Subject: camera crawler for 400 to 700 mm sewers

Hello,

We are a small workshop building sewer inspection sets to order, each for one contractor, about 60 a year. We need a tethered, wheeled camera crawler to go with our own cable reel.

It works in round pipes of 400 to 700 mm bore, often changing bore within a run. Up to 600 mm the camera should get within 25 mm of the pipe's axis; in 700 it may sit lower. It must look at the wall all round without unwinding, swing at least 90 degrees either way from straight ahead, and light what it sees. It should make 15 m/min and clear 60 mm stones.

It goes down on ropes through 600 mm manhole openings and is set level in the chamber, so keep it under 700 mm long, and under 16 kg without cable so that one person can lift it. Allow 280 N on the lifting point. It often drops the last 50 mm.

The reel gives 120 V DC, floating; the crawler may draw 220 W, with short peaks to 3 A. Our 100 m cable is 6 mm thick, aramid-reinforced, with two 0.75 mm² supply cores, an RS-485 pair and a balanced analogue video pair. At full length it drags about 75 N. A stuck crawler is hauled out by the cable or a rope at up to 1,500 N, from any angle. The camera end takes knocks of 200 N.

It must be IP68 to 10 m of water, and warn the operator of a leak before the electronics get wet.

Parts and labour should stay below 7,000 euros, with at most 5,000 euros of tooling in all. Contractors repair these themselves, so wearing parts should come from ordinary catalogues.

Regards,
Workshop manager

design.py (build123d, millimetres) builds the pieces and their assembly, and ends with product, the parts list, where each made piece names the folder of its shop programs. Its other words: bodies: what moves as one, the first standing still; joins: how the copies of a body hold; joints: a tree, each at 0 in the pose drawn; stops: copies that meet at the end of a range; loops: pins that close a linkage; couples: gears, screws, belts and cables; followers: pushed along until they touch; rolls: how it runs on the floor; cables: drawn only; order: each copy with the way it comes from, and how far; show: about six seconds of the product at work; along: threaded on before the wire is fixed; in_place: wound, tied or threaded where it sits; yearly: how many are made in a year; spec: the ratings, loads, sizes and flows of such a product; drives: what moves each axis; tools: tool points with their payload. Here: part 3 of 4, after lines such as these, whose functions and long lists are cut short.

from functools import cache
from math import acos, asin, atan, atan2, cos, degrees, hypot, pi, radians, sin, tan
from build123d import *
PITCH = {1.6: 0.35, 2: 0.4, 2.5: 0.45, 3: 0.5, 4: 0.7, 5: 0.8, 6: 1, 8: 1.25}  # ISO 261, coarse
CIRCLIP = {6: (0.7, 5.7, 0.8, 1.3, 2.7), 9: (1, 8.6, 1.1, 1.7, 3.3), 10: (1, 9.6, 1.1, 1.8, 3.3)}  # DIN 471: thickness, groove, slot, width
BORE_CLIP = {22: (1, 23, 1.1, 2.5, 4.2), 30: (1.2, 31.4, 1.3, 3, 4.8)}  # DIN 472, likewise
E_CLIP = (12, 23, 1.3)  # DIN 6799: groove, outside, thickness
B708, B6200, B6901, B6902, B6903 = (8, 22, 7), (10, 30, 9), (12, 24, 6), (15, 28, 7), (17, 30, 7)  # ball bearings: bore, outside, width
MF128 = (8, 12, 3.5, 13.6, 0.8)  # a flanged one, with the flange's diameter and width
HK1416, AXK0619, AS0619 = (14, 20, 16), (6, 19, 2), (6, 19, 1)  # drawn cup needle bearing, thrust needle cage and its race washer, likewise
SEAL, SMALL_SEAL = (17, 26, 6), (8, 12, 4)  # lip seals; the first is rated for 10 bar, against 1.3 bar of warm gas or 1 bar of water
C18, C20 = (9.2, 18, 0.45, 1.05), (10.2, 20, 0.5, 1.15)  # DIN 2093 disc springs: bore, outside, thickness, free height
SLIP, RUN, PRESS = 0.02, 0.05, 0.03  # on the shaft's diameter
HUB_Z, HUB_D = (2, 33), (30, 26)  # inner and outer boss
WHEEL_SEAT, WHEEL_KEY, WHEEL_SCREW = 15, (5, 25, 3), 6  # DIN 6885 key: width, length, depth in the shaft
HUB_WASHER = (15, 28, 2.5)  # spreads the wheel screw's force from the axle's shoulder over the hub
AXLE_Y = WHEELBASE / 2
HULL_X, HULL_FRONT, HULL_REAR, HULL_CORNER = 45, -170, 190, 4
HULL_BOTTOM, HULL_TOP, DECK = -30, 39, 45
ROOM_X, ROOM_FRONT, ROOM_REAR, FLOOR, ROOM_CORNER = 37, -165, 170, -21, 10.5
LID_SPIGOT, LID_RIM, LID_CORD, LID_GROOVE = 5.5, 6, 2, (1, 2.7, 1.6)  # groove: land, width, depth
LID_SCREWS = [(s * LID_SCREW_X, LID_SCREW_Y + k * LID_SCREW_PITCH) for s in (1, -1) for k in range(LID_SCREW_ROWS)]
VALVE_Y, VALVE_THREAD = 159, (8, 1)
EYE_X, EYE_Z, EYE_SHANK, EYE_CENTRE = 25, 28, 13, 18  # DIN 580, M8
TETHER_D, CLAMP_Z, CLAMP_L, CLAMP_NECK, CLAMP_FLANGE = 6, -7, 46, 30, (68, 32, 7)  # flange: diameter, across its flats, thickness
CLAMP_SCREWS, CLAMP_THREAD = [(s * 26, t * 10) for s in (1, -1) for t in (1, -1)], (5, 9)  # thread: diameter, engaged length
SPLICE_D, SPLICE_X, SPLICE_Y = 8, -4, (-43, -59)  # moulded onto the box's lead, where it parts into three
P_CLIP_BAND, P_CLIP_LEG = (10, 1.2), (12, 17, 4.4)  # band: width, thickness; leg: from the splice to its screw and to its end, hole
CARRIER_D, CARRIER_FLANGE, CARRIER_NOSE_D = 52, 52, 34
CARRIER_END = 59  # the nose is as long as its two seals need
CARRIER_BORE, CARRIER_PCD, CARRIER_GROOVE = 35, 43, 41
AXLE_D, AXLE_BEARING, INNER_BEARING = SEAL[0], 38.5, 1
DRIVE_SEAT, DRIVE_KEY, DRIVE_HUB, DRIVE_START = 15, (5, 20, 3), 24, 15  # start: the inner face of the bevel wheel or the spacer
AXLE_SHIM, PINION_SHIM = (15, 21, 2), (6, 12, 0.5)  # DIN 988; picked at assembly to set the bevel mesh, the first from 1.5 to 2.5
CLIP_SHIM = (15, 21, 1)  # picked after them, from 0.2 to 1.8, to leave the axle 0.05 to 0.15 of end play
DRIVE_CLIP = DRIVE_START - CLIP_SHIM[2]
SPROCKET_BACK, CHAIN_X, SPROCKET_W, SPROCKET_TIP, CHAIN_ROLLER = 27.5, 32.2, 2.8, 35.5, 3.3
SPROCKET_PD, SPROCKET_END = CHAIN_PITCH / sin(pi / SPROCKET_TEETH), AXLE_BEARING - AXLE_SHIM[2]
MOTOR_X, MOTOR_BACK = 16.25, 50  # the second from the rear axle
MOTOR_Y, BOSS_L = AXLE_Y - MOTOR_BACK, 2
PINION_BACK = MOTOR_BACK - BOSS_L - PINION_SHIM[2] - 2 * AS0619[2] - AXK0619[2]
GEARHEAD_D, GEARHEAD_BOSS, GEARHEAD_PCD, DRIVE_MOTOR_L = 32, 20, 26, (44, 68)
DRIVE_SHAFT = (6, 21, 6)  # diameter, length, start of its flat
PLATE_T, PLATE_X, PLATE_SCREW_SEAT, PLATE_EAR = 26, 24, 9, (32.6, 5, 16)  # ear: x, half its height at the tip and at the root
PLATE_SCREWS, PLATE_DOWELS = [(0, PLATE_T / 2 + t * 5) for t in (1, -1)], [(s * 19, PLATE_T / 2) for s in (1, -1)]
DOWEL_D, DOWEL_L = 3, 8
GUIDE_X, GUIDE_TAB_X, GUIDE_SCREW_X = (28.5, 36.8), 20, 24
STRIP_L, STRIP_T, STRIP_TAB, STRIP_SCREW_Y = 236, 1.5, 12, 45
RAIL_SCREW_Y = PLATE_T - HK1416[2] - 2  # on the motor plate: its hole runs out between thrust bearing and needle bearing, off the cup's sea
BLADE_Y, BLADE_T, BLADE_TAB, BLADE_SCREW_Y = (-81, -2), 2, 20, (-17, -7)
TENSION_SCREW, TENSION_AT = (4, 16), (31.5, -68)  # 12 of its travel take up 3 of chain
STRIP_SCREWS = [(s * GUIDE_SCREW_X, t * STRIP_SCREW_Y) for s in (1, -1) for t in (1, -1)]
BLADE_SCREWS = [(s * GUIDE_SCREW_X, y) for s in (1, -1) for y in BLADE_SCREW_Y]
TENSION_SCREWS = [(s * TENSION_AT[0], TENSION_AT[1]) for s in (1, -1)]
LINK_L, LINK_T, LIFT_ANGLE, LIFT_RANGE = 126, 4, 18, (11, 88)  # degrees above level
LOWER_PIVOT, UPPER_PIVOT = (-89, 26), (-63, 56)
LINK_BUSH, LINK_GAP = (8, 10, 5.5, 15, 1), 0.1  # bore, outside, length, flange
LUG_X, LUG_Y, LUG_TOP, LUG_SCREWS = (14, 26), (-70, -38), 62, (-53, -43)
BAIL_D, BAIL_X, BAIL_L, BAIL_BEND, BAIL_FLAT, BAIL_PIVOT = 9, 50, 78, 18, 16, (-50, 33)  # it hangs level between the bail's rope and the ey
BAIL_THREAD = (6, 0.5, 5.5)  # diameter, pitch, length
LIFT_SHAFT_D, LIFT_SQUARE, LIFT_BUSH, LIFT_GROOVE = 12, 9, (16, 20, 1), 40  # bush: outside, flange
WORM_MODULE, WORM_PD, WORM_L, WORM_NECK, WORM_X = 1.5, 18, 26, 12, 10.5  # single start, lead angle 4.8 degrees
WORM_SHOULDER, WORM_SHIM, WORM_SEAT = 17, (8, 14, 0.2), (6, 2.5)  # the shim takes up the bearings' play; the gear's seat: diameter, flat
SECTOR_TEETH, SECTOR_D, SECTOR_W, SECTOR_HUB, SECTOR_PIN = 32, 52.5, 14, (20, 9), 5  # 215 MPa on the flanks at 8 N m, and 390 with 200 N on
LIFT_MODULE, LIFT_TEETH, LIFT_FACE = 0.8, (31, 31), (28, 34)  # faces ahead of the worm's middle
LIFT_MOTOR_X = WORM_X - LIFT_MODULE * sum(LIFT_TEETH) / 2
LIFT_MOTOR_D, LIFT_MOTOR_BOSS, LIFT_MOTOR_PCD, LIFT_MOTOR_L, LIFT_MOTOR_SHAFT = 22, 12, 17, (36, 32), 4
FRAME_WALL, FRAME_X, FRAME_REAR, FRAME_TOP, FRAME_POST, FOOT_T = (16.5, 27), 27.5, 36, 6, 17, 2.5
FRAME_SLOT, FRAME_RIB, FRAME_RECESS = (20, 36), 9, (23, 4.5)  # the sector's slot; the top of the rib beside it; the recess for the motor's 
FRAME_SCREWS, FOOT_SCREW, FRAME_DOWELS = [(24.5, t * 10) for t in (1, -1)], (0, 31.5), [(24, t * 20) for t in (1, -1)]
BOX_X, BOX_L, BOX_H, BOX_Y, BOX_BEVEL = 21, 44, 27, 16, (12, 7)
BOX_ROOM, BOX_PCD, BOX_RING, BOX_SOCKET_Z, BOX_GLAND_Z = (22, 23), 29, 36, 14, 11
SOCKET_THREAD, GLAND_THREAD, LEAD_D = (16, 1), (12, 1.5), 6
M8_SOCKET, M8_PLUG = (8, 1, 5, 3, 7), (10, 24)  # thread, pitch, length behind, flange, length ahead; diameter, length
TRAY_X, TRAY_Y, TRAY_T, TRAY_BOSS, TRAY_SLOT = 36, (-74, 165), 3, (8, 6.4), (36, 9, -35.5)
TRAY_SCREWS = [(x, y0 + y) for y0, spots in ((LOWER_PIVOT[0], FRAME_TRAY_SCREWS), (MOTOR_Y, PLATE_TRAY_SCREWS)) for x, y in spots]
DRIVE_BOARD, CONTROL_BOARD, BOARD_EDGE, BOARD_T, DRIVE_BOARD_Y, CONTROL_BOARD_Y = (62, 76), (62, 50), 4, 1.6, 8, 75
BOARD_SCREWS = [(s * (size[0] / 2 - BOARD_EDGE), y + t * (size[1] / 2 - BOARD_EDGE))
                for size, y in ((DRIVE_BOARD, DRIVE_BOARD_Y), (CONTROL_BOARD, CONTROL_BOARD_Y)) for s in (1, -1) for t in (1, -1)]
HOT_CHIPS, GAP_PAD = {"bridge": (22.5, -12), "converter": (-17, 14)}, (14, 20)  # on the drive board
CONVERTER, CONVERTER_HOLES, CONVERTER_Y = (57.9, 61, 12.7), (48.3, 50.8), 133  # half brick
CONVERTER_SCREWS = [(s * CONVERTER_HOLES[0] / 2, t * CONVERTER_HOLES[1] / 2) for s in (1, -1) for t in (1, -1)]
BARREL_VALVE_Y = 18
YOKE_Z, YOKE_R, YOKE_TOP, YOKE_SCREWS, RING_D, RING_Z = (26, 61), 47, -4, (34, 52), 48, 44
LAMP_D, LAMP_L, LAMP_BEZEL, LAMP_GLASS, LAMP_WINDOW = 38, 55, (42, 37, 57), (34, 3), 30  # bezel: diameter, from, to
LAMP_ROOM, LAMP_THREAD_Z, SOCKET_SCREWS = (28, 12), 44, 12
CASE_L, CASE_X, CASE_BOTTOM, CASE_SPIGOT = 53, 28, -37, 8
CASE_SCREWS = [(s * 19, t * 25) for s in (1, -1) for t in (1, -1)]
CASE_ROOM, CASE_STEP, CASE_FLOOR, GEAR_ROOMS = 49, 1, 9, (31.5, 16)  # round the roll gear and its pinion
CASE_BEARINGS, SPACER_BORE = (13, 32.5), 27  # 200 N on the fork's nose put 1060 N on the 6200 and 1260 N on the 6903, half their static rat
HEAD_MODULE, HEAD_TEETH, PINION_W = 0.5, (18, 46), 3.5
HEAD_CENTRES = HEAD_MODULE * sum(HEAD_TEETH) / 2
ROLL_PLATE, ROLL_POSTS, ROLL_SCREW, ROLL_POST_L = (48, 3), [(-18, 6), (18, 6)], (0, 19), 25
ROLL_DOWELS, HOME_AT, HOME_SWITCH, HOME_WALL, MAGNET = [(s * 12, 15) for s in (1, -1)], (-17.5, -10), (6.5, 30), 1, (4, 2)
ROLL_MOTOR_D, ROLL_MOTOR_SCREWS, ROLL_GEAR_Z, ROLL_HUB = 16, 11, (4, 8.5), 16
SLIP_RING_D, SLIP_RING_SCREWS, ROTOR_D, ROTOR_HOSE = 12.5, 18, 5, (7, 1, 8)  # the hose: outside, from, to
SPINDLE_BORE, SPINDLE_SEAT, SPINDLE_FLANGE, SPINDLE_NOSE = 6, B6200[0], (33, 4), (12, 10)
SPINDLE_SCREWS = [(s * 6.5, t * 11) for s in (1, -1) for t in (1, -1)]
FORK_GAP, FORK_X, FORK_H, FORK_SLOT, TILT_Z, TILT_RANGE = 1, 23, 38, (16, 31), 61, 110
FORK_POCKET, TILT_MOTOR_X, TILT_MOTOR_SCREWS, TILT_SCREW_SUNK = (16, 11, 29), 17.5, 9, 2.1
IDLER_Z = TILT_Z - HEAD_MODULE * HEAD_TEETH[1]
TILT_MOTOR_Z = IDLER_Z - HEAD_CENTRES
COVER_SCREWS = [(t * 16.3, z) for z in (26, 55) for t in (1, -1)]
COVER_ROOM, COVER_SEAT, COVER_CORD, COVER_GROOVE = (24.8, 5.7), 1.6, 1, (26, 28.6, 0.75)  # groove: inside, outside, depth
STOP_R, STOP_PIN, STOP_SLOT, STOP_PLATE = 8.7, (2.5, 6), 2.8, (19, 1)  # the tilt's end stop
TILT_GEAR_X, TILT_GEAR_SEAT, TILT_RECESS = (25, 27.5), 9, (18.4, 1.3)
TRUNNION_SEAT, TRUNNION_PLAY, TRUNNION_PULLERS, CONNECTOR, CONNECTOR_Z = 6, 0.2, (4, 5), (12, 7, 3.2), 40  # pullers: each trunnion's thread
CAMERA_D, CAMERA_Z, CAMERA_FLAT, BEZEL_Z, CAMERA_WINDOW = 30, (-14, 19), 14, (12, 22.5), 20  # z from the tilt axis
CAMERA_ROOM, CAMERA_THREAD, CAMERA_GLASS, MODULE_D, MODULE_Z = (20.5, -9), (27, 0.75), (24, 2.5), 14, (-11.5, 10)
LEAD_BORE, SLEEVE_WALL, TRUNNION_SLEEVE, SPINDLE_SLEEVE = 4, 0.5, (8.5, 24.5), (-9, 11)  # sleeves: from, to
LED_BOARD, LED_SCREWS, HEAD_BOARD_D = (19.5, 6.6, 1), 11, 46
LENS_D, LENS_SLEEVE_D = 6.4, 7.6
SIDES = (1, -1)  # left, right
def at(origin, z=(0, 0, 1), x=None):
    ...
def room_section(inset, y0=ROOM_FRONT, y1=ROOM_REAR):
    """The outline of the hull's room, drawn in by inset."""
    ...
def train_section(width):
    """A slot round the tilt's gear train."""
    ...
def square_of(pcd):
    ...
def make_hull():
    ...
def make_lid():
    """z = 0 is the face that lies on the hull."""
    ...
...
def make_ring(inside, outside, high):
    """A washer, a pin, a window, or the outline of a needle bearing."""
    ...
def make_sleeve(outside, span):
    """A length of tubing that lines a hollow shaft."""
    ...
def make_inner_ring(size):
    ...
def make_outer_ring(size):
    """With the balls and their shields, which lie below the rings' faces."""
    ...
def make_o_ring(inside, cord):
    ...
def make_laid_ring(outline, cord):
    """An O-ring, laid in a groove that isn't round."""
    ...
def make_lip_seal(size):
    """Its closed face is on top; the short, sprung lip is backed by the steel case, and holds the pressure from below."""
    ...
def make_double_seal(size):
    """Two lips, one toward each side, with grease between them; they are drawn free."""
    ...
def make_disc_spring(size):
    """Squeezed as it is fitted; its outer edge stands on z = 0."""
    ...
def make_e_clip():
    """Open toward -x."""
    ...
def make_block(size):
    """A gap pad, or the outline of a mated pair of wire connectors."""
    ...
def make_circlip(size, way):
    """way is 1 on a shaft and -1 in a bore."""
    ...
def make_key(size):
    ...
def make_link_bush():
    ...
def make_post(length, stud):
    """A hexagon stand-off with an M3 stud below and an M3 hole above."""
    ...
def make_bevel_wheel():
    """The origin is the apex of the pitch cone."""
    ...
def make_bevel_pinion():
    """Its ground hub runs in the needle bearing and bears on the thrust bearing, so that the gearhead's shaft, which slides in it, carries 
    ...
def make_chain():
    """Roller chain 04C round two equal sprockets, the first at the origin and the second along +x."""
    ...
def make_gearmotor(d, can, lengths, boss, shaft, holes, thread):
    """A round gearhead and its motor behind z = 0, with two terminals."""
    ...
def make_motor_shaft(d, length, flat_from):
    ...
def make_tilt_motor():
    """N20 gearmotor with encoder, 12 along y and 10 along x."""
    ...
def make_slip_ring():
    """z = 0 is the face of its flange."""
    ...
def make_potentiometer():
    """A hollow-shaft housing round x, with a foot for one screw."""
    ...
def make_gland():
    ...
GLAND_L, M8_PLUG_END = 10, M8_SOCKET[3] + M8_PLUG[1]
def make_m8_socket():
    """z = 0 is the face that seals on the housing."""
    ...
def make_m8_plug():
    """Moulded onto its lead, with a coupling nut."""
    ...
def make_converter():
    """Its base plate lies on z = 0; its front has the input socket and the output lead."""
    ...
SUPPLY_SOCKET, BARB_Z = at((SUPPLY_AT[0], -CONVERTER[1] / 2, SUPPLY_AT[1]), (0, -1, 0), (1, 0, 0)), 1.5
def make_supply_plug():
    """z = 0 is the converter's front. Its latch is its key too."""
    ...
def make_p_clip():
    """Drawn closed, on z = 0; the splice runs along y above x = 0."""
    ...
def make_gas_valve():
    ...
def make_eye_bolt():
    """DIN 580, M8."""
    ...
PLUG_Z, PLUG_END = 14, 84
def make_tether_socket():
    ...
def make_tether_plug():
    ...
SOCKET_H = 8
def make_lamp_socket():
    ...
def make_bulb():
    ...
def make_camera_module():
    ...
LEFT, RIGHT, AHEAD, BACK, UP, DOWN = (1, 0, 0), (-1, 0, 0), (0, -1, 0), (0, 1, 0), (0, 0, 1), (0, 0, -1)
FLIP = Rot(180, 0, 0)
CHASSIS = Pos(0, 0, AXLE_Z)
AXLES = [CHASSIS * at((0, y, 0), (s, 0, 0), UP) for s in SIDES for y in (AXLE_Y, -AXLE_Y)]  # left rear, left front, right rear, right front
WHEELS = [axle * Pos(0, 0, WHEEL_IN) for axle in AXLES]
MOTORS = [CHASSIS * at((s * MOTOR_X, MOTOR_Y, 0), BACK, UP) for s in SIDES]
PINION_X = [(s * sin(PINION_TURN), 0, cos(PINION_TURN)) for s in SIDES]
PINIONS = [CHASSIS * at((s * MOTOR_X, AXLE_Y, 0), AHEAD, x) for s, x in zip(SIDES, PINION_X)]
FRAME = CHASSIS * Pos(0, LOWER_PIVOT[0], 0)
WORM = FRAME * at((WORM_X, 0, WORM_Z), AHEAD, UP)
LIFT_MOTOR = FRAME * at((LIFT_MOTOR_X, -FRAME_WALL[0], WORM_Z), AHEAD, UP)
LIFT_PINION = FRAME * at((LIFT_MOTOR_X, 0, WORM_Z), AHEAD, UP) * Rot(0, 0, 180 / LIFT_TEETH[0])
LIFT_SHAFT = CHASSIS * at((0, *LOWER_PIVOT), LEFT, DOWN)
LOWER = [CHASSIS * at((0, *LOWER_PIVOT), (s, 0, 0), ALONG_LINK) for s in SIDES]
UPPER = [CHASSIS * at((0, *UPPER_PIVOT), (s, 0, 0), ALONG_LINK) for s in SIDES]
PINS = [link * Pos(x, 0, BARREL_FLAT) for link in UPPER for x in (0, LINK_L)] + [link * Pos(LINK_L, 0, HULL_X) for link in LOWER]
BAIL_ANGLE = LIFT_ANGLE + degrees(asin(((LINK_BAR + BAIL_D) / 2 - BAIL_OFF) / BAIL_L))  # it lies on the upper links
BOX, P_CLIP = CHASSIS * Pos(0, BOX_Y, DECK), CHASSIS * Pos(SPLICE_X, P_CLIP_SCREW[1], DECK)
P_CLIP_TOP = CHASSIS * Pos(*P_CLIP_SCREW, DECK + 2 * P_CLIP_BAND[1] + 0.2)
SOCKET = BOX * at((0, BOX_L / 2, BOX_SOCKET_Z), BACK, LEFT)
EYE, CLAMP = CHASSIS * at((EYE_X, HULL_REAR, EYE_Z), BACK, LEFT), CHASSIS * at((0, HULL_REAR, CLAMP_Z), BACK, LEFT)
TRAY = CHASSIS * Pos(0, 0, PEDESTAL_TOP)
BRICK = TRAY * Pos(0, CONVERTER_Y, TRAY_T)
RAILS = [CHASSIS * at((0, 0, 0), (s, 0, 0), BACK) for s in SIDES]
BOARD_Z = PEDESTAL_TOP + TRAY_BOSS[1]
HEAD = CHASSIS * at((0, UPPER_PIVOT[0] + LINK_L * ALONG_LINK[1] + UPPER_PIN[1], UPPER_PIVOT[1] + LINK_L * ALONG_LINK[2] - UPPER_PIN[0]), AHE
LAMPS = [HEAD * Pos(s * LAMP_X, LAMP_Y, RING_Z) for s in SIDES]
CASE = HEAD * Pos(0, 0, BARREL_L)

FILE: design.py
PLATE_Z = CASE_STEP - ROLL_PLATE[1]
PLATE_SLEEVE = (PLATE_Z - 2, CASE_STEP + 2)  # guards the home switch's lead
ROLL_MOTOR = CASE * Pos(0, -HEAD_CENTRES, PLATE_Z)
HEAD_BOARD = CASE * Pos(0, 0, PLATE_Z - ROLL_POST_L) * Rot(0, 180, 0)
FORK = CASE * Pos(0, 0, FORK_Z)
CHEEKS = [FORK * at((0, 0, 0), (s, 0, 0), UP) for s in SIDES]
TRUNNIONS = [cheek * Pos(TILT_Z, 0, 0) for cheek in CHEEKS]
TILT_BEARINGS = [trunnion * Pos(0, 0, TRUNNION_COLLAR + play - MF128[2]) for trunnion, play in zip(TRUNNIONS, (0, TRUNNION_PLAY))]
TILT_MOTOR = CHEEKS[0] * Pos(TILT_MOTOR_Z, 0, TILT_MOTOR_X)
CAMERA = FORK * Pos(0, 0, TILT_Z)


def up(z):
    return Pos(0, 0, z)


if __name__ == "__main__":
    screw, o_ring, ring = cache(make_screw), cache(make_o_ring), cache(make_ring)
    inner, outer, seal, circlip, key = cache(make_inner_ring), cache(make_outer_ring), cache(make_lip_seal), cache(make_circlip), cache(make_key)
    carrier, axle, sprocket, spacer, disc, tyre = make_bearing_carrier(), make_axle(), make_sprocket(), make_axle_spacer(), make_wheel_disc(), make_tyre()
    bevel_wheel, bevel_pinion, chain = make_bevel_wheel(), make_bevel_pinion(), make_chain()
    drive_motor = make_gearmotor(GEARHEAD_D, 30, DRIVE_MOTOR_L, GEARHEAD_BOSS, DRIVE_SHAFT[0], square_of(GEARHEAD_PCD), 3)
    lift_motor = make_gearmotor(LIFT_MOTOR_D, LIFT_MOTOR_D, LIFT_MOTOR_L, LIFT_MOTOR_BOSS, LIFT_MOTOR_SHAFT, square_of(LIFT_MOTOR_PCD), 2.5)
    roll_motor = make_gearmotor(ROLL_MOTOR_D, ROLL_MOTOR_D, (18, 23), 6, 3, [(s * ROLL_MOTOR_SCREWS / 2, 0) for s in SIDES], 2)
    drive_shaft, head_shaft, head_pinion = make_motor_shaft(*DRIVE_SHAFT), make_motor_shaft(3, 10, 3), make_head_pinion()
    lift_bush, lower_link, upper_link, link_bush, link_pin, lug, bail_pin = make_lift_bush(), make_lower_link(), make_upper_link(), make_link_bush(), make_link_pin(), make_link_lug(), make_bail_pin()
    lamp_body, lamp_bezel, lamp_socket, bulb, m8_socket, m8_plug = make_lamp_body(), make_lamp_bezel(), make_lamp_socket(), make_bulb(), make_m8_socket(), make_m8_plug()
    cover, cover_ring, valve = make_cheek_cover(), make_laid_ring(train_section(sum(COVER_GROOVE[:2]) / 2), COVER_CORD), make_gas_valve()
    board_post, dowel, e_clip, double_seal, roll_spring = make_post(ROLL_POST_L, 8), ring(0, DOWEL_D, DOWEL_L), make_e_clip(), make_double_seal(SMALL_SEAL), make_disc_spring(C20)
    strip, rail, blade, tension_screw = make_chain_strip(), make_chain_rail(), make_tension_blade(), make_set_screw(*TENSION_SCREW)
    gap_pad = make_block((*GAP_PAD, TRAY_BOSS[1] - TRAY_T))
    assembly = Compound(children=[
        CHASSIS * make_hull(),  # Hull-1
        *[a * carrier for a in AXLES],  # Bearing carrier
        *[a * up(CARRIER_GROOVE + 1) * o_ring(32.5, 1.5) for a in AXLES],  # Carrier O-ring
        *[a * Pos(x, y, CARRIER_FLANGE) * screw(3, 12, "countersunk") for a in AXLES for x, y in square_of(CARRIER_PCD)],  # Carrier screw
        *[a * up(AXLE_BEARING) * outer(B6902) for a in AXLES],  # Axle bearing outer ring
        *[a * up(AXLE_BEARING) * inner(B6902) for a in AXLES],  # Axle bearing inner ring
        *[a * side * seal(SEAL) for a in AXLES for side in (up(WEB_Z[0] - SEAL[2]), up(CARRIER_END) * FLIP)],  # Axle seal
        *[a * up(INNER_BEARING) * outer(B6901) for a in AXLES],  # Pedestal bearing outer ring
        *[a * up(INNER_BEARING) * inner(B6901) for a in AXLES],  # Pedestal bearing inner ring
        *[a * axle for a in AXLES],  # Axle
        *[a * at((DRIVE_SEAT / 2 - DRIVE_KEY[2], 0, DRIVE_KEY_Z), LEFT, UP) * key(DRIVE_KEY) for a in AXLES],  # Sprocket key
        *[a * up(SPROCKET_END) * ring(*AXLE_SHIM) for a in AXLES],  # Axle shim
        *[a * sprocket for a in AXLES],  # Sprocket
        *[a * up(MOTOR_X) * bevel_wheel for a in AXLES[::2]],  # Bevel wheel
        *[a * spacer for a in AXLES[1::2]],  # Axle spacer
        *[a * up(DRIVE_CLIP) * ring(*CLIP_SHIM) for a in AXLES],  # Clip shim
        *[a * up(DRIVE_CLIP - E_CLIP[2]) * e_clip for a in AXLES],  # Axle circlip
        *[CHASSIS * at((s * CHAIN_X, AXLE_Y, 0), RIGHT, AHEAD) * chain for s in SIDES],  # Chain
        *[CHASSIS * at((0, 0, FLOOR), UP, (s, 0, 0)) * strip for s in SIDES],  # Chain strip
        *[CHASSIS * Pos(x, y, FLOOR + STRIP_T) * screw(3, 5, "pan") for x, y in STRIP_SCREWS],  # Guide screw
        *[r * rail for r in RAILS],  # Chain rail
        *[r * Pos(MOTOR_Y + RAIL_SCREW_Y, 0, GUIDE_X[1]) * screw(3, 8, "countersunk") for r in RAILS],  # Rail screw
        *[TRAY * side * blade for side in (up(-BLADE_T), Rot(0, 180, 0))],  # Tension blade
        *[TRAY * Pos(x, y, -BLADE_T) * FLIP * screw(3, 5, "pan") for x, y in BLADE_SCREWS],  # Guide screw
        *[TRAY * Pos(x, y, TENSION_SCREW[1]) * tension_screw for x, y in TENSION_SCREWS],  # Tension screw
        *[a * up(AXLE_TRACK[1]) * ring(*HUB_WASHER) for a in AXLES],  # Hub washer

        *[a * at((WHEEL_SEAT / 2 - WHEEL_KEY[2], 0, WHEEL_KEY_Z), LEFT, UP) * key(WHEEL_KEY) for a in AXLES],  # Wheel key
        *[w * disc for w in WHEELS],  # Wheel disc
        *[w * tyre for w in WHEELS],  # Tyre
        *[w * up(HUB_Z[1]) * ring(6.4, 18, 1.6) for w in WHEELS],  # Wheel washer
        *[w * up(HUB_Z[1] + 1.6) * screw(WHEEL_SCREW, 16, "button") for w in WHEELS],  # Wheel screw
        CHASSIS * Pos(0, MOTOR_Y, 0) * make_motor_plate(),  # Motor plate-1
        *[m * drive_motor for m in MOTORS],  # Drive gearmotor
        *[CHASSIS * at((s * MOTOR_X, MOTOR_Y, 0), BACK, x) * drive_shaft for s, x in zip(SIDES, PINION_X)],  # Drive gearmotor shaft
        *[m * Pos(x, y, PLATE_T) * screw(3, 30, "button") for m in MOTORS for x, y in square_of(GEARHEAD_PCD)],  # Drive motor screw
        *[p * bevel_pinion for p in PINIONS],  # Bevel pinion
        *[p * up(MOTOR_BACK - PLATE_T) * ring(HK1416[0] + 0.04, *HK1416[1:]) for p in PINIONS],  # Needle bearing
        *[p * up(PINION_BACK + z) * ring(AS0619[0] + RUN, *AS0619[1:]) for p in PINIONS for z in (0, AS0619[2] + AXK0619[2])],  # Thrust washer
        *[p * up(PINION_BACK + AS0619[2]) * ring(AXK0619[0] + RUN, *AXK0619[1:]) for p in PINIONS],  # Thrust cage
        *[p * up(MOTOR_BACK - BOSS_L - PINION_SHIM[2]) * ring(PINION_SHIM[0] + RUN, *PINION_SHIM[1:]) for p in PINIONS],  # Pinion shim
        *[CHASSIS * Pos(x, MOTOR_Y + y, PLATE_SCREW_SEAT) * screw(4, 35) for x, y in PLATE_SCREWS],  # Plate screw
        *[FRAME * Pos(x, y, FRAME_RIB) * screw(3, 35) for x, y in FRAME_SCREWS],  # Frame screw
        FRAME * Pos(*FOOT_SCREW, FLOOR + FOOT_T) * screw(3, 8),  # Floor screw-1
        *[CHASSIS * Pos(x, MOTOR_Y + y, FLOOR - DOWEL_L / 2) * dowel for x, y in PLATE_DOWELS],  # Dowel
        *[FRAME * Pos(x, y, FLOOR - DOWEL_L / 2) * dowel for x, y in FRAME_DOWELS],  # Dowel
        FRAME * make_lift_frame(),  # Lift frame-1
        WORM * make_worm(),  # Worm-1
        *[WORM * end * up(WORM_SHOULDER) * outer(B708) for end in (Location(), FLIP)],  # Worm bearing outer ring
        *[WORM * end * up(WORM_SHOULDER) * inner(B708) for end in (Location(), FLIP)],  # Worm bearing inner ring
        *[WORM * end * up(WORM_BEARING) * circlip(BORE_CLIP[B708[1]], -1) for end in (Location(), FLIP)],  # Frame circlip
        WORM * up(-WORM_SHOULDER) * ring(WORM_SHIM[0] + RUN, *WORM_SHIM[1:]),  # Worm shim-1
        WORM * up(LIFT_FACE[1]) * circlip(CIRCLIP[WORM_SEAT[0]], 1),  # Worm circlip-1
        WORM * make_lift_gear(),  # Lift gear-1
        LIFT_MOTOR * lift_motor,  # Lift gearmotor-1
        LIFT_PINION * up(FRAME_WALL[0]) * make_motor_shaft(LIFT_MOTOR_SHAFT, LIFT_FACE[1] - FRAME_WALL[0], 7),  # Lift gearmotor shaft-1
        *[LIFT_MOTOR * Pos(x, y, FRAME_WALL[1] - FRAME_WALL[0] - FRAME_RECESS[1]) * screw(2.5, 10) for x, y in square_of(LIFT_MOTOR_PCD)],  # Lift motor screw
        LIFT_PINION * make_lift_pinion(),  # Lift pinion-1
        LIFT_SHAFT * make_lift_shaft(),  # Lift shaft-1
        LIFT_SHAFT * up(WORM_X) * make_sector(),  # Worm sector-1
        LIFT_SHAFT * at((-SECTOR_HUB[0] / 2 + 1, 0, SECTOR_PIN_X), LEFT) * ring(0, SECTOR_PIN, SECTOR_HUB[0] - 2),  # Sector pin-1
        CHASSIS * Pos(LIFT_MOTOR_X, *LOWER_PIVOT) * make_potentiometer(),  # Potentiometer-1
        LIFT_SHAFT * up(LIFT_MOTOR_X - 3) * ring(LIFT_SHAFT_D, 16, 6),  # Potentiometer rotor-1
        *[link * lift_bush for link in LOWER],  # Lift bush
        *[link * up(LIFT_GROOVE + 1) * o_ring(9.5, 1.5) for link in LOWER],  # Shaft O-ring
        *[link * up(LOWER_LINK_X) * lower_link for link in LOWER],  # Lower link
        *[link * up(LOWER_LINK_X + LINK_T) * ring(5.3, 15, 1.2) for link in LOWER],  # Link washer
        *[link * up(LOWER_LINK_X + LINK_T + 1.2) * screw(5, 10, "button") for link in LOWER],  # Link screw
        *[link * up(UPPER_LINK_X) * upper_link for link in UPPER],  # Upper link
        *[pin * up(LINK_GAP) * link_bush for pin in PINS],  # Link bush
        *[pin * link_pin for pin in PINS],  # Link pin
        TRAY * make_tray(),  # Tray-1
        *[TRAY * Pos(x, y, TRAY_T) * screw(3, 8, "countersunk") for x, y in TRAY_SCREWS],  # Tray screw
        BRICK * make_converter(),  # Converter-1
        BRICK * SUPPLY_SOCKET * make_supply_plug(),  # Supply plug-1
        *[BRICK * Pos(x, y, -TRAY_T) * FLIP * screw(3, 8, "countersunk") for x, y in CONVERTER_SCREWS],  # Tray screw
        *[TRAY * Pos(x, DRIVE_BOARD_Y + y, TRAY_T) * gap_pad for x, y in HOT_CHIPS.values()],  # Gap pad
        CHASSIS * Pos(0, DRIVE_BOARD_Y, BOARD_Z) * make_drive_board(),  # Drive board-1
        CHASSIS * Pos(0, CONTROL_BOARD_Y, BOARD_Z) * make_control_board(),  # Control board-1
        *[CHASSIS * Pos(x, y, BOARD_Z + BOARD_T) * screw(3, 8, "pan") for x, y in BOARD_SCREWS],  # Pan screw
        FRAME * Pos(LIFT_MOTOR_X, -sum(FRAME_WALL) / 2, FRAME_POST + 2.5) * screw(3, 8, "pan"),  # Pan screw-9
        CHASSIS * up(HULL_TOP) * make_lid(),  # Lid-1
        CHASSIS * up(HULL_TOP - LID_GROOVE[0] - LID_GROOVE[1] / 2) * make_laid_ring(room_section(LID_GROOVE[2] - LID_CORD / 2), LID_CORD),  # Lid O-ring-1
        *[CHASSIS * Pos(x, y, DECK) * screw(3, 12, "countersunk") for x, y in LID_SCREWS],  # Lid screw
        CHASSIS * Pos(0, VALVE_Y, DECK) * valve,  # Gas valve-1
        *[CHASSIS * Pos(s * sum(LUG_X) / 2, UPPER_PIVOT[0], DECK) * lug for s in SIDES],  # Link lug
        *[CHASSIS * Pos(s * sum(LUG_X) / 2, y, DECK + 10) * screw(4, 16) for s in SIDES for y in LUG_SCREWS],  # Lug screw
        BOX * make_junction_box(),  # Junction box-1
        BOX * up(0.55) * o_ring(BOX_RING, 1.5),  # Box O-ring-1
        *[BOX * Pos(x, y, HULL_TOP - DECK) * FLIP * screw(3, 12, "countersunk") for x, y in square_of(BOX_PCD)],  # Box screw
        BOX * at((0, -BOX_L / 2, BOX_GLAND_Z), AHEAD, LEFT) * make_gland(),  # Box gland-1
        P_CLIP * make_p_clip(),  # Splice clip-1
        P_CLIP_TOP * ring(4.3, 9, 0.8),  # Clip washer-1
        P_CLIP_TOP * up(0.8) * screw(4, 10),  # Clip screw-1
        SOCKET * make_tether_socket(),  # Tether socket-1
        SOCKET * make_tether_plug(),  # Tether plug-1
        CLAMP * make_tether_clamp(),  # Tether clamp-1
        CLAMP * make_tether_potting(),  # Tether potting-1
        *[CLAMP * Pos(x, y, CLAMP_FLANGE[2]) * screw(CLAMP_THREAD[0], CLAMP_FLANGE[2] + CLAMP_THREAD[1]) for x, y in CLAMP_SCREWS],  # Clamp screw
        EYE * make_eye_bolt(),  # Eye bolt-1
        CHASSIS * Pos(0, *BAIL_PIVOT) * Rot(180 - BAIL_ANGLE, 0, 0) * make_bail(),  # Lifting bail-1
        *[CHASSIS * at((s * HULL_X, *BAIL_PIVOT), (s, 0, 0)) * bail_pin for s in SIDES],  # Bail pin
        HEAD * make_head_barrel(),  # Head barrel-1
        HEAD * FLIP * m8_socket,  # Head socket-1
        HEAD * FLIP * m8_plug,  # Head plug-1
        HEAD * Pos(0, BARREL_VALVE_Y, 0) * FLIP * valve,  # Gas valve-2
        HEAD * make_head_carrier(),  # Head carrier-1
        *[HEAD * at((0, 5.5 - YOKE_R, z), (0, -1, 0)) * screw(5, 12) for z in YOKE_SCREWS],  # Barrel screw
        *[lamp * lamp_body for lamp in LAMPS],  # Lamp body
        *[lamp * lamp_bezel for lamp in LAMPS],  # Lamp bezel
        *[lamp * up(LAMP_L - LAMP_GLASS[1]) * ring(0, *LAMP_GLASS) for lamp in LAMPS],  # Lamp glass
        *[lamp * up(LAMP_SEAT + 0.55) * o_ring(31, 1.5) for lamp in LAMPS],  # Lamp O-ring
        *[lamp * up(LAMP_ROOM[1]) * lamp_socket for lamp in LAMPS],  # Lamp socket
        *[lamp * Pos(s * SOCKET_SCREWS / 2, 0, LAMP_ROOM[1] + 2) * screw(2, 6) for lamp in LAMPS for s in SIDES],  # Socket screw
        *[lamp * up(LAMP_ROOM[1] + SOCKET_H) * bulb for lamp in LAMPS],  # Halogen bulb
        *[lamp * FLIP * m8_socket for lamp in LAMPS],  # Lamp inlet
        *[lamp * FLIP * m8_plug for lamp in LAMPS],  # Lamp plug
        *[HEAD * place * up(-RUN / 2) * make_set_screw(5, 5) for place in LAMP_SCREWS],  # Lamp set screw
        CASE * make_roll_case(),  # Roll case-1
        CASE * up(-4) * o_ring(51.5, 1.5),  # Case O-ring-1
        *[CASE * Pos(x, y, 34) * screw(3, 40) for x, y in CASE_SCREWS],  # Case screw
        CASE * up(CASE_BEARINGS[1]) * outer(B6903),  # Spindle bearing outer ring-1
        CASE * up(CASE_BEARINGS[1]) * inner(B6903),  # Spindle bearing inner ring-1
        CASE * up(CASE_BEARINGS[0]) * outer(B6200),  # Spindle rear bearing outer ring-1
        CASE * up(CASE_BEARINGS[0]) * inner(B6200),  # Spindle rear bearing inner ring-1
        CASE * make_bearing_spacer(),  # Bearing spacer-1
        CASE * up(CASE_BEARINGS[0] - BORE_CLIP[B6200[1]][0]) * circlip(BORE_CLIP[B6200[1]], -1),  # Case circlip-1
        *[CASE * side * seal(SEAL) for side in (up(CASE_WEB[0] - SEAL[2]), up(CASE_L) * FLIP)],  # Spindle seal
        CASE * make_spindle(),  # Spindle-1
        CASE * make_roll_gear(),  # Roll gear-1
        *[CASE * up(ROLL_GEAR_Z[0] - k * C20[2]) * FLIP * roll_spring for k in range(2)],  # Roll clutch spring
        CASE * up(ROLL_CLIP) * circlip(CIRCLIP[SPINDLE_SEAT], 1),  # Spindle circlip-1
        CASE * Pos(*HOME_AT, CASE_L - HOME_WALL - HOME_SWITCH[1]) * ring(0, *HOME_SWITCH),  # Home switch-1
        CASE * up(PLATE_Z) * make_roll_plate(),  # Roll plate-1
        CASE * Pos(*HOME_AT, PLATE_SLEEVE[0]) * make_sleeve(LEAD_BORE, PLATE_SLEEVE),  # Plate sleeve-1
        ROLL_MOTOR * roll_motor,  # Roll gearmotor-1
        ROLL_MOTOR * Rot(0, 0, 90) * head_shaft,  # Roll gearmotor shaft-1
        ROLL_MOTOR * Rot(0, 0, 90) * up(10 - PINION_W) * head_pinion,  # Head pinion-1
        *[ROLL_MOTOR * Pos(s * ROLL_MOTOR_SCREWS / 2, 0, ROLL_PLATE[1]) * screw(2, 6) for s in SIDES],  # Roll motor screw
        CASE * up(PLATE_Z) * make_slip_ring(),  # Slip ring-1
        CASE * up(PLATE_Z - 4) * ring(0, ROTOR_D, 11),  # Slip ring rotor-1
        CASE * up(ROTOR_HOSE[1]) * ring(ROTOR_D, ROTOR_HOSE[0], ROTOR_HOSE[2] - ROTOR_HOSE[1]),  # Rotor hose-1
        *[CASE * Pos(s * SLIP_RING_SCREWS / 2, 0, PLATE_Z - 1.5) * FLIP * screw(2, 4) for s in SIDES],  # Slip ring screw
        *[CASE * Pos(x, y, PLATE_Z) * FLIP * board_post for x, y in ROLL_POSTS],  # Board post
        CASE * Pos(*ROLL_SCREW, PLATE_Z) * FLIP * screw(3, 8, "pan"),  # Pan screw-10
        HEAD_BOARD * make_head_board(),  # Head board-1
        *[HEAD_BOARD * Pos(x, y, BOARD_T) * screw(3, 8, "pan") for x, y in ROLL_POSTS],  # Pan screw
        FORK * make_fork(),  # Fork-1
        FORK * Pos(*HOME_AT, 0.3) * ring(0, *MAGNET),  # Home magnet-1
        CHEEKS[1] * Pos(CONNECTOR_Z, 0, FORK_X) * make_block(CONNECTOR),  # Camera connector-1
        FORK * up(SPINDLE_NOSE[1] - 2.8) * o_ring(9.5, 1.5),  # Shaft O-ring-3
        FORK * up(SPINDLE_SLEEVE[0]) * make_sleeve(SPINDLE_BORE, SPINDLE_SLEEVE),  # Spindle sleeve-1
        *[FORK * Pos(x, y, 0) * FLIP * screw(3, 10, "countersunk") for x, y in SPINDLE_SCREWS],  # Spindle screw
        *[b * up(-SMALL_SEAL[2]) * double_seal for b in TILT_BEARINGS],  # Trunnion seal
        *[b * outer(MF128) for b in TILT_BEARINGS],  # Trunnion bearing outer ring
        *[b * inner(MF128) for b in TILT_BEARINGS],  # Trunnion bearing inner ring
        TRUNNIONS[0] * make_drive_trunnion(),  # Drive trunnion-1
        TRUNNIONS[1] * make_lead_trunnion(),  # Lead trunnion-1
        TRUNNIONS[1] * up(TRUNNION_SLEEVE[0]) * make_sleeve(LEAD_BORE, TRUNNION_SLEEVE),  # Trunnion sleeve-1
        TRUNNIONS[0] * up(TILT_GEAR_X[0]) * make_tilt_gear(),  # Tilt gear-1
        TRUNNIONS[0] * up(TILT_SPRING_X) * make_disc_spring(C18),  # Tilt clutch spring-1
        TRUNNIONS[0] * up(TILT_CLIP) * circlip(CIRCLIP[TILT_GEAR_SEAT], 1),  # Trunnion circlip-1
        TRUNNIONS[0] * Pos(STOP_R, 0, STOP_PIN_X) * ring(0, *STOP_PIN),  # Stop pin-1
        CHEEKS[0] * Pos(IDLER_Z, 0, TILT_GEAR_X[0]) * Rot(0, 0, 180 / HEAD_TEETH[1]) * make_idler(),  # Idler-1
        CHEEKS[0] * Pos(IDLER_Z, 0, TILT_GEAR_X[1] - DOWEL_L) * dowel,  # Dowel-5
        *[CASE * Pos(x, y, PLATE_Z) * dowel for x, y in ROLL_DOWELS],  # Dowel
        TILT_MOTOR * make_tilt_motor(),  # Tilt gearmotor-1
        TILT_MOTOR * head_shaft,  # Tilt gearmotor shaft-1
        TILT_MOTOR * up(10 - PINION_W) * head_pinion,  # Head pinion-2
        *[TILT_MOTOR * Pos(0, t * TILT_MOTOR_SCREWS / 2, FORK_X - TILT_SCREW_SUNK - TILT_MOTOR_X) * screw(1.6, 5) for t in SIDES],  # Small screw
        *[c * up(FORK_X + COVER_GROOVE[2] / 2) * cover_ring for c in CHEEKS],  # Cover O-ring
        *[c * up(FORK_X) * cover for c in CHEEKS],  # Cheek cover
        *[c * Pos(z, y, FORK_X + COVER_SEAT) * screw(2, 6) for c in CHEEKS for y, z in COVER_SCREWS],  # Cover screw
        CAMERA * make_camera_housing(),  # Camera housing-1
        CAMERA * make_camera_module(),  # Camera module-1
        CAMERA * up(MODULE_Z[1]) * make_led_board(),  # LED board-1
        CAMERA * up(MODULE_Z[1] + LED_BOARD[2]) * ring(LENS_D, LENS_SLEEVE_D, CAMERA_SEAT + 0.9 - MODULE_Z[1] - LED_BOARD[2]),  # Lens sleeve-1
        *[CAMERA * Pos(s * LED_SCREWS / 2, 0, MODULE_Z[1] + LED_BOARD[2]) * screw(1.6, 5) for s in SIDES],  # Small screw
        CAMERA * up(CAMERA_SEAT + 0.45) * o_ring(21.5, 1.2),  # Camera O-ring-1
        CAMERA * up(CAMERA_SEAT + 0.9) * ring(0, *CAMERA_GLASS),  # Camera glass-1
        CAMERA * make_camera_bezel(),  # Camera bezel-1
    ])


# ================================================================ product
def n(name, *numbers):
    return [f"{name}-{k}" for k in numbers or (1,)]


def each(k, *names):
    return [f"{name}-{k}" for name in names]


def spot(place, x=0, y=0, z=0):
    return [round(v, 3) for v in (place * Pos(x, y, z)).position]


def made(folder, material, finish, **more):
    return {"folder": folder, "material": material, "finish": finish, **more}


def bought(name, material=None, finish=None, grams=None, **more):
    return {"bought": name, **{k: v for k, v in (("material", material), ("finish", finish), ("grams", grams)) if v}, **more}


def thread(male, d, start, end, pitch=None, x=0, y=0):
    return {"male": male, "d": d, "pitch": pitch or PITCH[d], "from": [x, y, start], "to": [x, y, end]}


def hinge(name, on, moves, place, axis, span=None):
    return {"name": name, "type": "hinge", "on": on, "moves": moves, "at": spot(place), "axis": axis, **({"range": span} if span else {})}


def put(copies, way=None, travel=40):
    copies = n(copies) if isinstance(copies, str) and copies[0] != "@" else [copies] if isinstance(copies, str) else copies
    return {"put": copies, **({"from": way, "travel": travel} if way else {})}


def group(name, *steps):
    return {"group": name, "steps": list(steps)}


def cover_steps(k, side, way):
    return group(f"{side} cover", put(n("Cheek cover", k)), put(n("Cover O-ring", k), (-way[0], 0, 0))), put(f"@{side} cover", way), put(n("Cover screw", *four(k)), way)


def lead(d, finish, *through):
    """Each point: body, the place that it is measured in, x, y, z, and the way on from there."""
    return {"d": d, "finish": finish, "through": [[body, spot(place, *point), list(way)] for body, place, point, way in through]}


def coil(body, place, r, z, *angles):
    """Points of a lead that turns left round the z of place."""
    return [(body, turned, (r, 0, z), [round(v, 3) for v in Plane(turned).y_dir]) for turned in (place * Rot(0, 0, a) for a in angles)]


def cores(d, colours, apart, *through):
    """Cores that run side by side; apart is the step from one to the next."""
    steps = [Vector(apart) * (k - (len(colours) - 1) / 2) for k in range(len(colours))]
    return [lead(d, f"{colour} plastic", *[(body, Pos(step) * place, point, way) for body, place, point, way in through]) for colour, step in zip(colours, steps)]


ALU, STAINLESS, HARD_STAINLESS, BLUE, BRIGHT = "aluminium 6061-T6", "stainless steel 303", "stainless steel 420", "#123c9c anodised aluminium", "aluminium"
PALE_BLUE, BLACK, PAIR, TRIPLE = "#2f7fdc anodised aluminium", "black rubber", ("red", "black"), ("red", "white", "black")
DRIVE_MOTOR = "planetary gear motor 32 mm, 48 V 73 W, 108:1, 99 rpm, 4.4 N m"
LIFT_GEARMOTOR = "planetary gear motor 22 mm, 12 V 15 W, 285:1, 37 rpm, 1.2 N m"
ROLL_GEARMOTOR = "planetary gear motor 16 mm, 12 V 3 W, 17 rpm, 0.3 N m, encoder"
TILT_GEARMOTOR = "micro metal gear motor N20, 12 V 1.5 W, 16 rpm, 0.15 N m, encoder"
SLIP_RING, POT = "capsule slip ring 12.5 mm, 12 ways, 2 A", "hollow-shaft potentiometer 10 k, bore 12"
CORNERS = [(1, "left rear", LEFT), (2, "left front", LEFT), (3, "right rear", RIGHT), (4, "right front", RIGHT)]
HALVES = [(1, "left", LEFT), (2, "right", RIGHT)]
two, four = lambda k: range(2 * k - 1, 2 * k + 1), lambda k: range(4 * k - 3, 4 * k + 1)
bearing = lambda name, k: each(k, f"{name} bearing outer ring", f"{name} bearing inner ring")
post_threads = lambda length, stud: [thread(True, 3, 0, -stud), thread(False, 3, length, length - 9)]
M8_MALE = [thread(True, M8_SOCKET[0], 0, -M8_SOCKET[2], M8_SOCKET[1]), thread(True, M8_SOCKET[0], M8_SOCKET[3], sum(M8_SOCKET[3:]), M8_SOCKET[1])]
M8_FEMALE = [thread(False, M8_SOCKET[0], M8_SOCKET[3], sum(M8_SOCKET[3:]) + 1, M8_SOCKET[1])]

# sockets on the boards, in each board's own x and y
DRIVE_PLUGS = {"supply": (0, -22.5), "lamps": (-25, -14), "left": (15, -33), "right": (-15, -33), "lift": (0, -33), "link": (0, 33.5)}
CONTROL_PLUGS = {"link": (0, -20.5), "angle": (-26, 11), "tether": (-5, 19), "head": (11, 19)}
HEAD_PLUGS = {"lead": (0, -1), "slip ring": (0, 18), "roll": (14.5, -7.5)}
DRIVE_PCB, CONTROL_PCB = (CHASSIS * Pos(0, y, BOARD_Z + BOARD_T) for y in (DRIVE_BOARD_Y, CONTROL_BOARD_Y))
HEAD_PCB = HEAD_BOARD * up(BOARD_T)
plug = lambda plugs, name, dx=0, z=0: (plugs[name][0] + dx, plugs[name][1], z)
MOTOR_END, LIFT_MOTOR_END = MOTOR_Y - sum(DRIVE_MOTOR_L) - 3, LOWER_PIVOT[0] - FRAME_WALL[0] + sum(LIFT_MOTOR_L) + 3
GLAND_END, GLAND_Z = BOX_Y - BOX_L / 2 - GLAND_L, DECK + BOX_GLAND_Z
SPLICE_Z = DECK + P_CLIP_BAND[1] + SPLICE_D / 2
OVER_PLUG, UNDER_LID, BRICK_LEAD = 10.7, HULL_TOP - 2, (20, -CONVERTER[1] / 2, 9.5)  # heights of the leads; the converter's output
LOOP_X, LOOP_Y, LOOP_Z, LOOP_R = 16, -73.5, DECK + 5.5, 13  # the two bends of the head lead's slack
LOOPS = [CHASSIS * Pos(LOOP_X, LOOP_Y, LOOP_Z) * FLIP * Pos(0, LOOP_R), CHASSIS * Pos(-LOOP_X, LOOP_Y - 2 * LOOP_R, LOOP_Z) * Rot(-35, 0, 0) * Pos(0, -LOOP_R)]

product = {
    "name": "Sewer pipe inspection crawler",
    "yearly": 60,
    "pieces": {
        "Hull": made("hull", ALU, BLUE), "Lid": made("lid", ALU, BLUE), "Bearing carrier": made("bearing_carrier", ALU, BLUE),
        "Axle": made("axle", HARD_STAINLESS, "stainless steel"), "Sprocket": made("sprocket", "steel C45", "blackened steel"),

        "Axle spacer": made("axle_spacer", "steel C45", "blackened steel"),
        "Wheel disc": made("wheel_disc", ALU, "#8c8670 anodised aluminium"), "Tyre": made("tyre", "rubber NR", BLACK),
        "Motor plate": made("motor_plate", ALU, BRIGHT), "Lift frame": made("lift_frame", ALU, BRIGHT),
        "Worm": made("worm", "alloy steel 42CrMo4", "polished steel"),
        "Lift gear": made("lift_gear", "brass C360", "brass"), "Lift pinion": made("lift_pinion", STAINLESS, "stainless steel"),
        "Lift shaft": made("lift_shaft", STAINLESS, "stainless steel"), "Lift bush": made("lift_bush", "phosphor bronze", "bronze"),
        "Lower link": made("lower_link", "stainless steel 304", "#4a5266 steel"), "Upper link": made("upper_link", "stainless steel 304", "#4a5266 steel"),
        "Link pin": made("link_pin", STAINLESS, "stainless steel", threads=[thread(True, 6, -1.75, -9)]),
        "Bail pin": made("bail_pin", STAINLESS, "stainless steel", threads=[thread(True, BAIL_THREAD[0], -1.25, -BAIL_THREAD[2], BAIL_THREAD[1])]),
        "Link lug": made("link_lug", ALU, PALE_BLUE, threads=[{"male": False, "d": 6, "pitch": 1, "from": [-6, 0, UPPER_PIVOT[1] - DECK], "to": [6, 0, UPPER_PIVOT[1] - DECK]}]),
        "Lifting bail": made("lifting_bail", "stainless steel 304", "#6f9486 paint"),
        "Tray": made("tray", ALU, BRIGHT), "Junction box": made("junction_box", ALU, BRIGHT), "Tether clamp": made("tether_clamp", ALU, BRIGHT),
        "Drive board": made("drive_board", "FR4", "green"), "Control board": made("control_board", "FR4", "green"),
        "Head board": made("head_board", "FR4", "green"), "LED board": made("led_board", "FR4", "black"),
        "Head carrier": made("head_carrier", ALU, BRIGHT), "Head barrel": made("head_barrel", ALU, "#3c66c0 anodised aluminium"),
        "Roll case": made("roll_case", ALU, "#3c66c0 anodised aluminium"),
        "Lamp body": made("lamp_body", ALU, BRIGHT, threads=[thread(True, LAMP_D, LAMP_THREAD_Z, LAMP_L, 1)]),
        "Lamp bezel": made("lamp_bezel", ALU, BRIGHT, threads=[thread(False, LAMP_D, LAMP_THREAD_Z, LAMP_L - 3, 1)]),
        "Spindle": made("spindle", HARD_STAINLESS, "stainless steel"), "Bearing spacer": made("bearing_spacer", ALU, BRIGHT),
        "Roll gear": made("roll_gear", "brass C360", "brass"), "Head pinion": made("head_pinion", STAINLESS, "stainless steel"), "Roll plate": made("roll_plate", ALU, BRIGHT),
        "Fork": made("fork", ALU, PALE_BLUE), "Cheek cover": made("cheek_cover", ALU, "#9aa4bc anodised aluminium"),
        "Tilt gear": made("tilt_gear", "brass C360", "brass"), "Idler": made("idler", "phosphor bronze", "bronze"),
        "Drive trunnion": made("drive_trunnion", STAINLESS, "stainless steel"), "Lead trunnion": made("lead_trunnion", STAINLESS, "stainless steel"),
        "Camera housing": made("camera_housing", ALU, PALE_BLUE, threads=[thread(True, CAMERA_THREAD[0], BEZEL_Z[0] + 1.5, CAMERA_Z[1], CAMERA_THREAD[1])]),
        "Camera bezel": made("camera_bezel", ALU, BRIGHT, threads=[thread(False, CAMERA_THREAD[0], BEZEL_Z[0], CAMERA_Z[1] - 1, CAMERA_THREAD[1])]),
        **{name: made(folder, "acetal (POM)", "white plastic") for name, folder in (("Chain strip", "chain_strip"), ("Chain rail", "chain_rail"), ("Tension blade", "tension_blade"))},

        "Drive gearmotor": bought(DRIVE_MOTOR, "steel", "black paint", 480, threads=[thread(False, 3, 0, -5, x=x, y=y) for x, y in square_of(GEARHEAD_PCD)]),
        "Drive gearmotor shaft": bought(DRIVE_MOTOR, "steel", "steel", 6),
        "Lift gearmotor": bought(LIFT_GEARMOTOR, "steel", "zinc steel", 138, threads=[thread(False, 2.5, 0, -5, x=x, y=y) for x, y in square_of(LIFT_MOTOR_PCD)]),
        "Lift gearmotor shaft": bought(LIFT_GEARMOTOR, "steel", "steel", 2),
        "Roll gearmotor": bought(ROLL_GEARMOTOR, "steel", "zinc steel", 42, threads=[thread(False, 2, 0, -5, x=s * ROLL_MOTOR_SCREWS / 2) for s in SIDES]),
        "Roll gearmotor shaft": bought(ROLL_GEARMOTOR, "steel", "steel", 1),
        "Tilt gearmotor": bought(TILT_GEARMOTOR, "steel", "zinc steel", 11, threads=[thread(False, 1.6, 0, -2, y=s * TILT_MOTOR_SCREWS / 2) for s in SIDES]),
        "Tilt gearmotor shaft": bought(TILT_GEARMOTOR, "steel", "steel", 1),
        # the bevel pair is a stock set with pilot bores, which its seller finishes to order: it bores and broaches both gears, hardens them and grinds the pinion's hub
        "Bevel wheel": bought("stock bevel gear, module 1.25, 35 teeth, face 8, case-hardened, bore 15 with keyway", "steel", "blackened steel", 52),
        "Bevel pinion": bought("stock bevel gear, module 1.25, 14 teeth, face 8, case-hardened, hub 14, bore 6 with flat", "steel", "blackened steel", 28),
        # a throat needs a hob of the worm's own size, so the sector is a stock wheel too, which its seller cuts down and reams to order
        "Worm sector": bought("stock worm wheel, throated, module 1.5, 32 teeth, face 14, for a right-hand single-start worm of 18, CuSn12, bore 12, cut to a sector", "bronze", "bronze", 112),
        "Needle bearing": bought("drawn cup needle roller bearing HK1416, 14 x 20 x 16", "steel", "steel", 14),
        "Thrust washer": bought("hardened thrust washer AS0619, 6 x 19 x 1", "steel", "steel", 2),
        "Thrust cage": bought("axial needle roller cage AXK0619, 6 x 19 x 2", "steel", "steel", 1),
        **{f"{name} shim": bought("shim ring {:g} x {:g} x {:g}, steel, DIN 988".format(*size), "steel", "steel", grams)
           for name, size, grams in (("Axle", AXLE_SHIM, 2.7), ("Clip", CLIP_SHIM, 1.3), ("Pinion", PINION_SHIM, 0.3), ("Worm", WORM_SHIM, 0.2))},
        "Roll clutch spring": bought("disc spring DIN 2093 C, 20 x 10.2 x 0.5, 254 N, free height 1.15", "spring steel", "blackened spring steel", 0.9, flexible=True),
        "Tilt clutch spring": bought("disc spring DIN 2093 C, 18 x 9.2 x 0.45, 214 N, free height 1.05", "spring steel", "blackened spring steel", 0.7, flexible=True),
        "Converter": bought("isolated DC-DC converter, half brick, potted, with keyed input socket, output lead, fuse and filter, 43 to 160 V in, 48 V 300 W out, trimmed to 45 V", "aluminium", "black paint", 115,
                            threads=[thread(False, 3, 0, 8, x=x, y=y) for x, y in CONVERTER_SCREWS]),
        "Supply plug": bought("crimp plug, 3 mm pitch, 2 ways, 250 V 5 A, shrouded, keyed, with latch", "pa6", "black plastic", 0.6),
        "Splice clip": bought("nylon P-clip 8 mm, 10 wide, M4, black", "pa6", "black plastic", 0.75, flexible=True), "Clip washer": bought("ISO7089 M4", "stainless steel", "stainless steel"),
        "Gap pad": bought("self-adhesive thermal gap pad 14 x 20 x 4, 5 W/mK", "silicone", "grey rubber", 3),
        "Home switch": bought("Hall switch, smooth barrel 6.5 x 30, 3 to 24 V, open collector", "brass", "nickel", 4), "Home magnet": bought("MAGNET 4x2"),
        "Camera connector": bought("wire-to-wire connector pair, 1.25 mm pitch, 4 ways, 1 A, keyed", "plastic", "white plastic", 0.3),
        "Tether potting": bought("epoxy potting resin", "epoxy resin", "black plastic", 8),
        "Chain": bought("roller chain 04C-1, simplex, 104 pitches, with connecting link", "steel", "grey steel", 92),
        "Slip ring": bought(SLIP_RING, "plastic", "black plastic", 8), "Slip ring rotor": bought(SLIP_RING, "plastic", "black plastic", 2),
        "Potentiometer": bought(POT, "plastic", "blue plastic", 5), "Potentiometer rotor": bought(POT, "plastic", "white plastic", 1),
        "Camera module": bought("analogue colour camera module 14 mm, 12 V 1 W, 540 lines", "brass", "black paint", 12, threads=[thread(False, 1.6, MODULE_Z[1], MODULE_Z[1] - 5, x=s * LED_SCREWS / 2) for s in SIDES]),
        "Halogen bulb": bought("halogen reflector bulb MR8 GZ4, 12 V 10 W", "glass", "#ffd9a0 glass", 10), "Lamp socket": bought("ceramic lamp holder G4, 12 V 50 W", "ceramic", "white plastic", 5),
        "Lamp glass": bought("toughened glass window 34 x 3", "glass", "clear", 7), "Camera glass": bought("toughened glass window 24 x 2.5", "glass", "clear", 3),
        "Tether socket": bought("underwater bulkhead socket M16 x 1, 6 pins, 300 V 5 A, with face seal", "stainless steel", "#8a847c steel", 55,
                                threads=[thread(True, SOCKET_THREAD[0], 0, -6, SOCKET_THREAD[1]), thread(True, 20, PLUG_Z, PLUG_Z + 10, 1)]),
        "Tether plug": bought("underwater cable plug, 6 pins, 300 V 5 A, keyed", "stainless steel", "stainless steel", 150, threads=[thread(False, 20, PLUG_Z, PLUG_Z + 11, 1)]),
        "Box gland": bought("cable gland M12 x 1.5, IP68, for 3 to 6.5 mm", "stainless steel", "stainless steel", 12, threads=[thread(True, GLAND_THREAD[0], 0, -6, GLAND_THREAD[1])]),
        **{name: bought(f"circular connector M8, {ways}, panel, IP68, with face seal", "stainless steel", "stainless steel", 6, threads=M8_MALE)
           for name, ways in (("Head socket", "6 pins, 30 V 1.5 A"), ("Lamp inlet", "3 pins, 60 V 3 A"))},
        **{name: bought(f"moulded cable plug M8, {ways}, IP68, keyed", "plastic", "black plastic", 5, threads=M8_FEMALE)
           for name, ways in (("Head plug", "6 pins, 30 V 1.5 A"), ("Lamp plug", "3 pins, 60 V 3 A"))},
        "Gas valve": bought("nitrogen fill valve M8 x 1 with sealed cap", "brass", "nickel", 6, threads=[thread(True, VALVE_THREAD[0], 0, -6, VALVE_THREAD[1])]),
        "Eye bolt": bought("eye bolt DIN 580 M8, A2", "stainless steel", "stainless steel", 55, threads=[thread(True, 8, 0, -EYE_SHANK)]),
        **{f"{name} bearing {part} ring": bought(f"BEARING {size}") for name, size in (("Axle", 6902), ("Pedestal", 6901), ("Spindle", 6903), ("Spindle rear", 6200)) for part in ("inner", "outer")},
        **{f"{name} bearing {part} ring": bought(text, "steel", "steel", g) for name, text, grams in (
            ("Worm", "angular contact ball bearing 708 A, 8 x 22 x 7", (3.5, 8.5)), ("Trunnion", "flanged ball bearing MF128", (0.4, 1.1))) for part, g in zip(("inner", "outer"), grams)},
        **{name: bought("pressure-rated rotary shaft seal 17 x 26 x 6, short backed lip, 10 bar, nbr, stainless spring", "rubber", BLACK, 4) for name in ("Axle seal", "Spindle seal")},
        "Rotor hose": bought("silicone hose 7 x 5", "silicone", "white plastic", 0.2), "Lens sleeve": bought("black silicone sleeve 7.6 x 6.4", "silicone", BLACK, 0.1),
        **{f"{name} sleeve": bought("silicone cable sleeve 4 x 3", "silicone", "white plastic", 0.1) for name in ("Trunnion", "Plate")},
        "Spindle sleeve": bought("silicone cable sleeve 6 x 5", "silicone", "white plastic", 0.2),
        "Trunnion seal": bought("double-acting rotary seal 8 x 12 x 4, nbr", "rubber", BLACK, 0.3),
        **{f"{name} O-ring": bought(f"ORING {size}", "rubber NBR") for name, size in (("Carrier", "32.5x1.5"), ("Shaft", "9.5x1.5"), ("Box", "36x1.5"), ("Case", "51.5x1.5"), ("Camera", "21.5x1.2"))},
        "Lamp O-ring": bought("ORING 31x1.5", "rubber FKM"), "Lid O-ring": bought("O-ring 245 x 2, nbr", "rubber NBR", BLACK, 3),
        "Cover O-ring": bought("O-ring 51 x 1, nbr", "rubber NBR", BLACK, 0.2),
        **{f"{name} circlip": bought(text, "spring steel", "blackened spring steel", grams, flexible=True) for name, text, grams in (
            ("Spindle", "shaft circlip DIN 471 10 x 1, groove 9.6 x 1.1", 0.3), ("Trunnion", "shaft circlip DIN 471 9 x 1, groove 8.6 x 1.1", 0.3),
            ("Worm", "shaft circlip DIN 471 6 x 0.7, groove 5.7 x 0.8", 0.1), ("Frame", "bore circlip DIN 472 22 x 1, groove 23 x 1.1", 1.1),
            ("Case", "bore circlip DIN 472 30 x 1.2, groove 31.4 x 1.3", 2.1))},
        "Axle circlip": bought("DIN6799 12"), "Hub washer": bought("ISO7089 M14", "stainless steel", "stainless steel"),
        "Sprocket key": bought("parallel key DIN 6885 A 5 x 5 x 20", "steel C45", "steel", 3.7), "Wheel key": bought("parallel key DIN 6885 A 5 x 5 x 25, A4", "stainless steel", "steel", 5),
        "Link bush": bought("polymer sleeve bearing GFM-0810-05 with collar", "filled pa6 with solid lubricant", "dark grey plastic", 0.3),
        "Wheel washer": bought("large washer ISO 7093 M6, A2", "stainless steel", "stainless steel", 2.8), "Link washer": bought("large washer DIN 9021 M5, A2", "stainless steel", "#4a5266 steel", 1.4),
        "Board post": bought("hexagon stand-off M3 x 25, male-female", "brass", "nickel", 5, threads=post_threads(ROLL_POST_L, 8)),
        "Dowel": bought("ISO2338 3x8"), "Sector pin": bought("ISO2338 5x18"), "Stop pin": bought("ISO2338 2.5x6"), "Plate screw": bought("ISO4762 M4x35", "alloy steel 12.9", "blackened steel"),
        **{f"{name} screw": bought(size, "stainless steel", "stainless steel") for name, size in {
            "Carrier": "ISO10642 M3x12", "Lid": "ISO10642 M3x12", "Box": "ISO10642 M3x12", "Spindle": "ISO10642 M3x10", "Tray": "ISO10642 M3x8", "Pan": "ISO7045 M3x8",
            "Wheel": "ISO7380 M6x16", "Link": "ISO7380 M5x10", "Drive motor": "ISO7380 M3x30", "Floor": "ISO4762 M3x8", "Frame": "ISO4762 M3x35", "Lift motor": "ISO4762 M2.5x10",
            "Lug": "ISO4762 M4x16", "Clip": "ISO4762 M4x10", "Clamp": "ISO4762 M5x16", "Barrel": "ISO4762 M5x12", "Case": "ISO4762 M3x40", "Socket": "ISO4762 M2x6", "Roll motor": "ISO4762 M2x6",
            "Slip ring": "ISO4762 M2x4", "Small": "ISO4762 M1.6x5", "Guide": "ISO7045 M3x5", "Rail": "ISO10642 M3x8", "Tension": "ISO4026 M4x16"}.items()},
        "Cover screw": bought("ISO4762 M2x6", "stainless steel", "blackened steel"), "Lamp set screw": bought("ISO4026 M5x5", "stainless steel", "blackened steel"),
    },
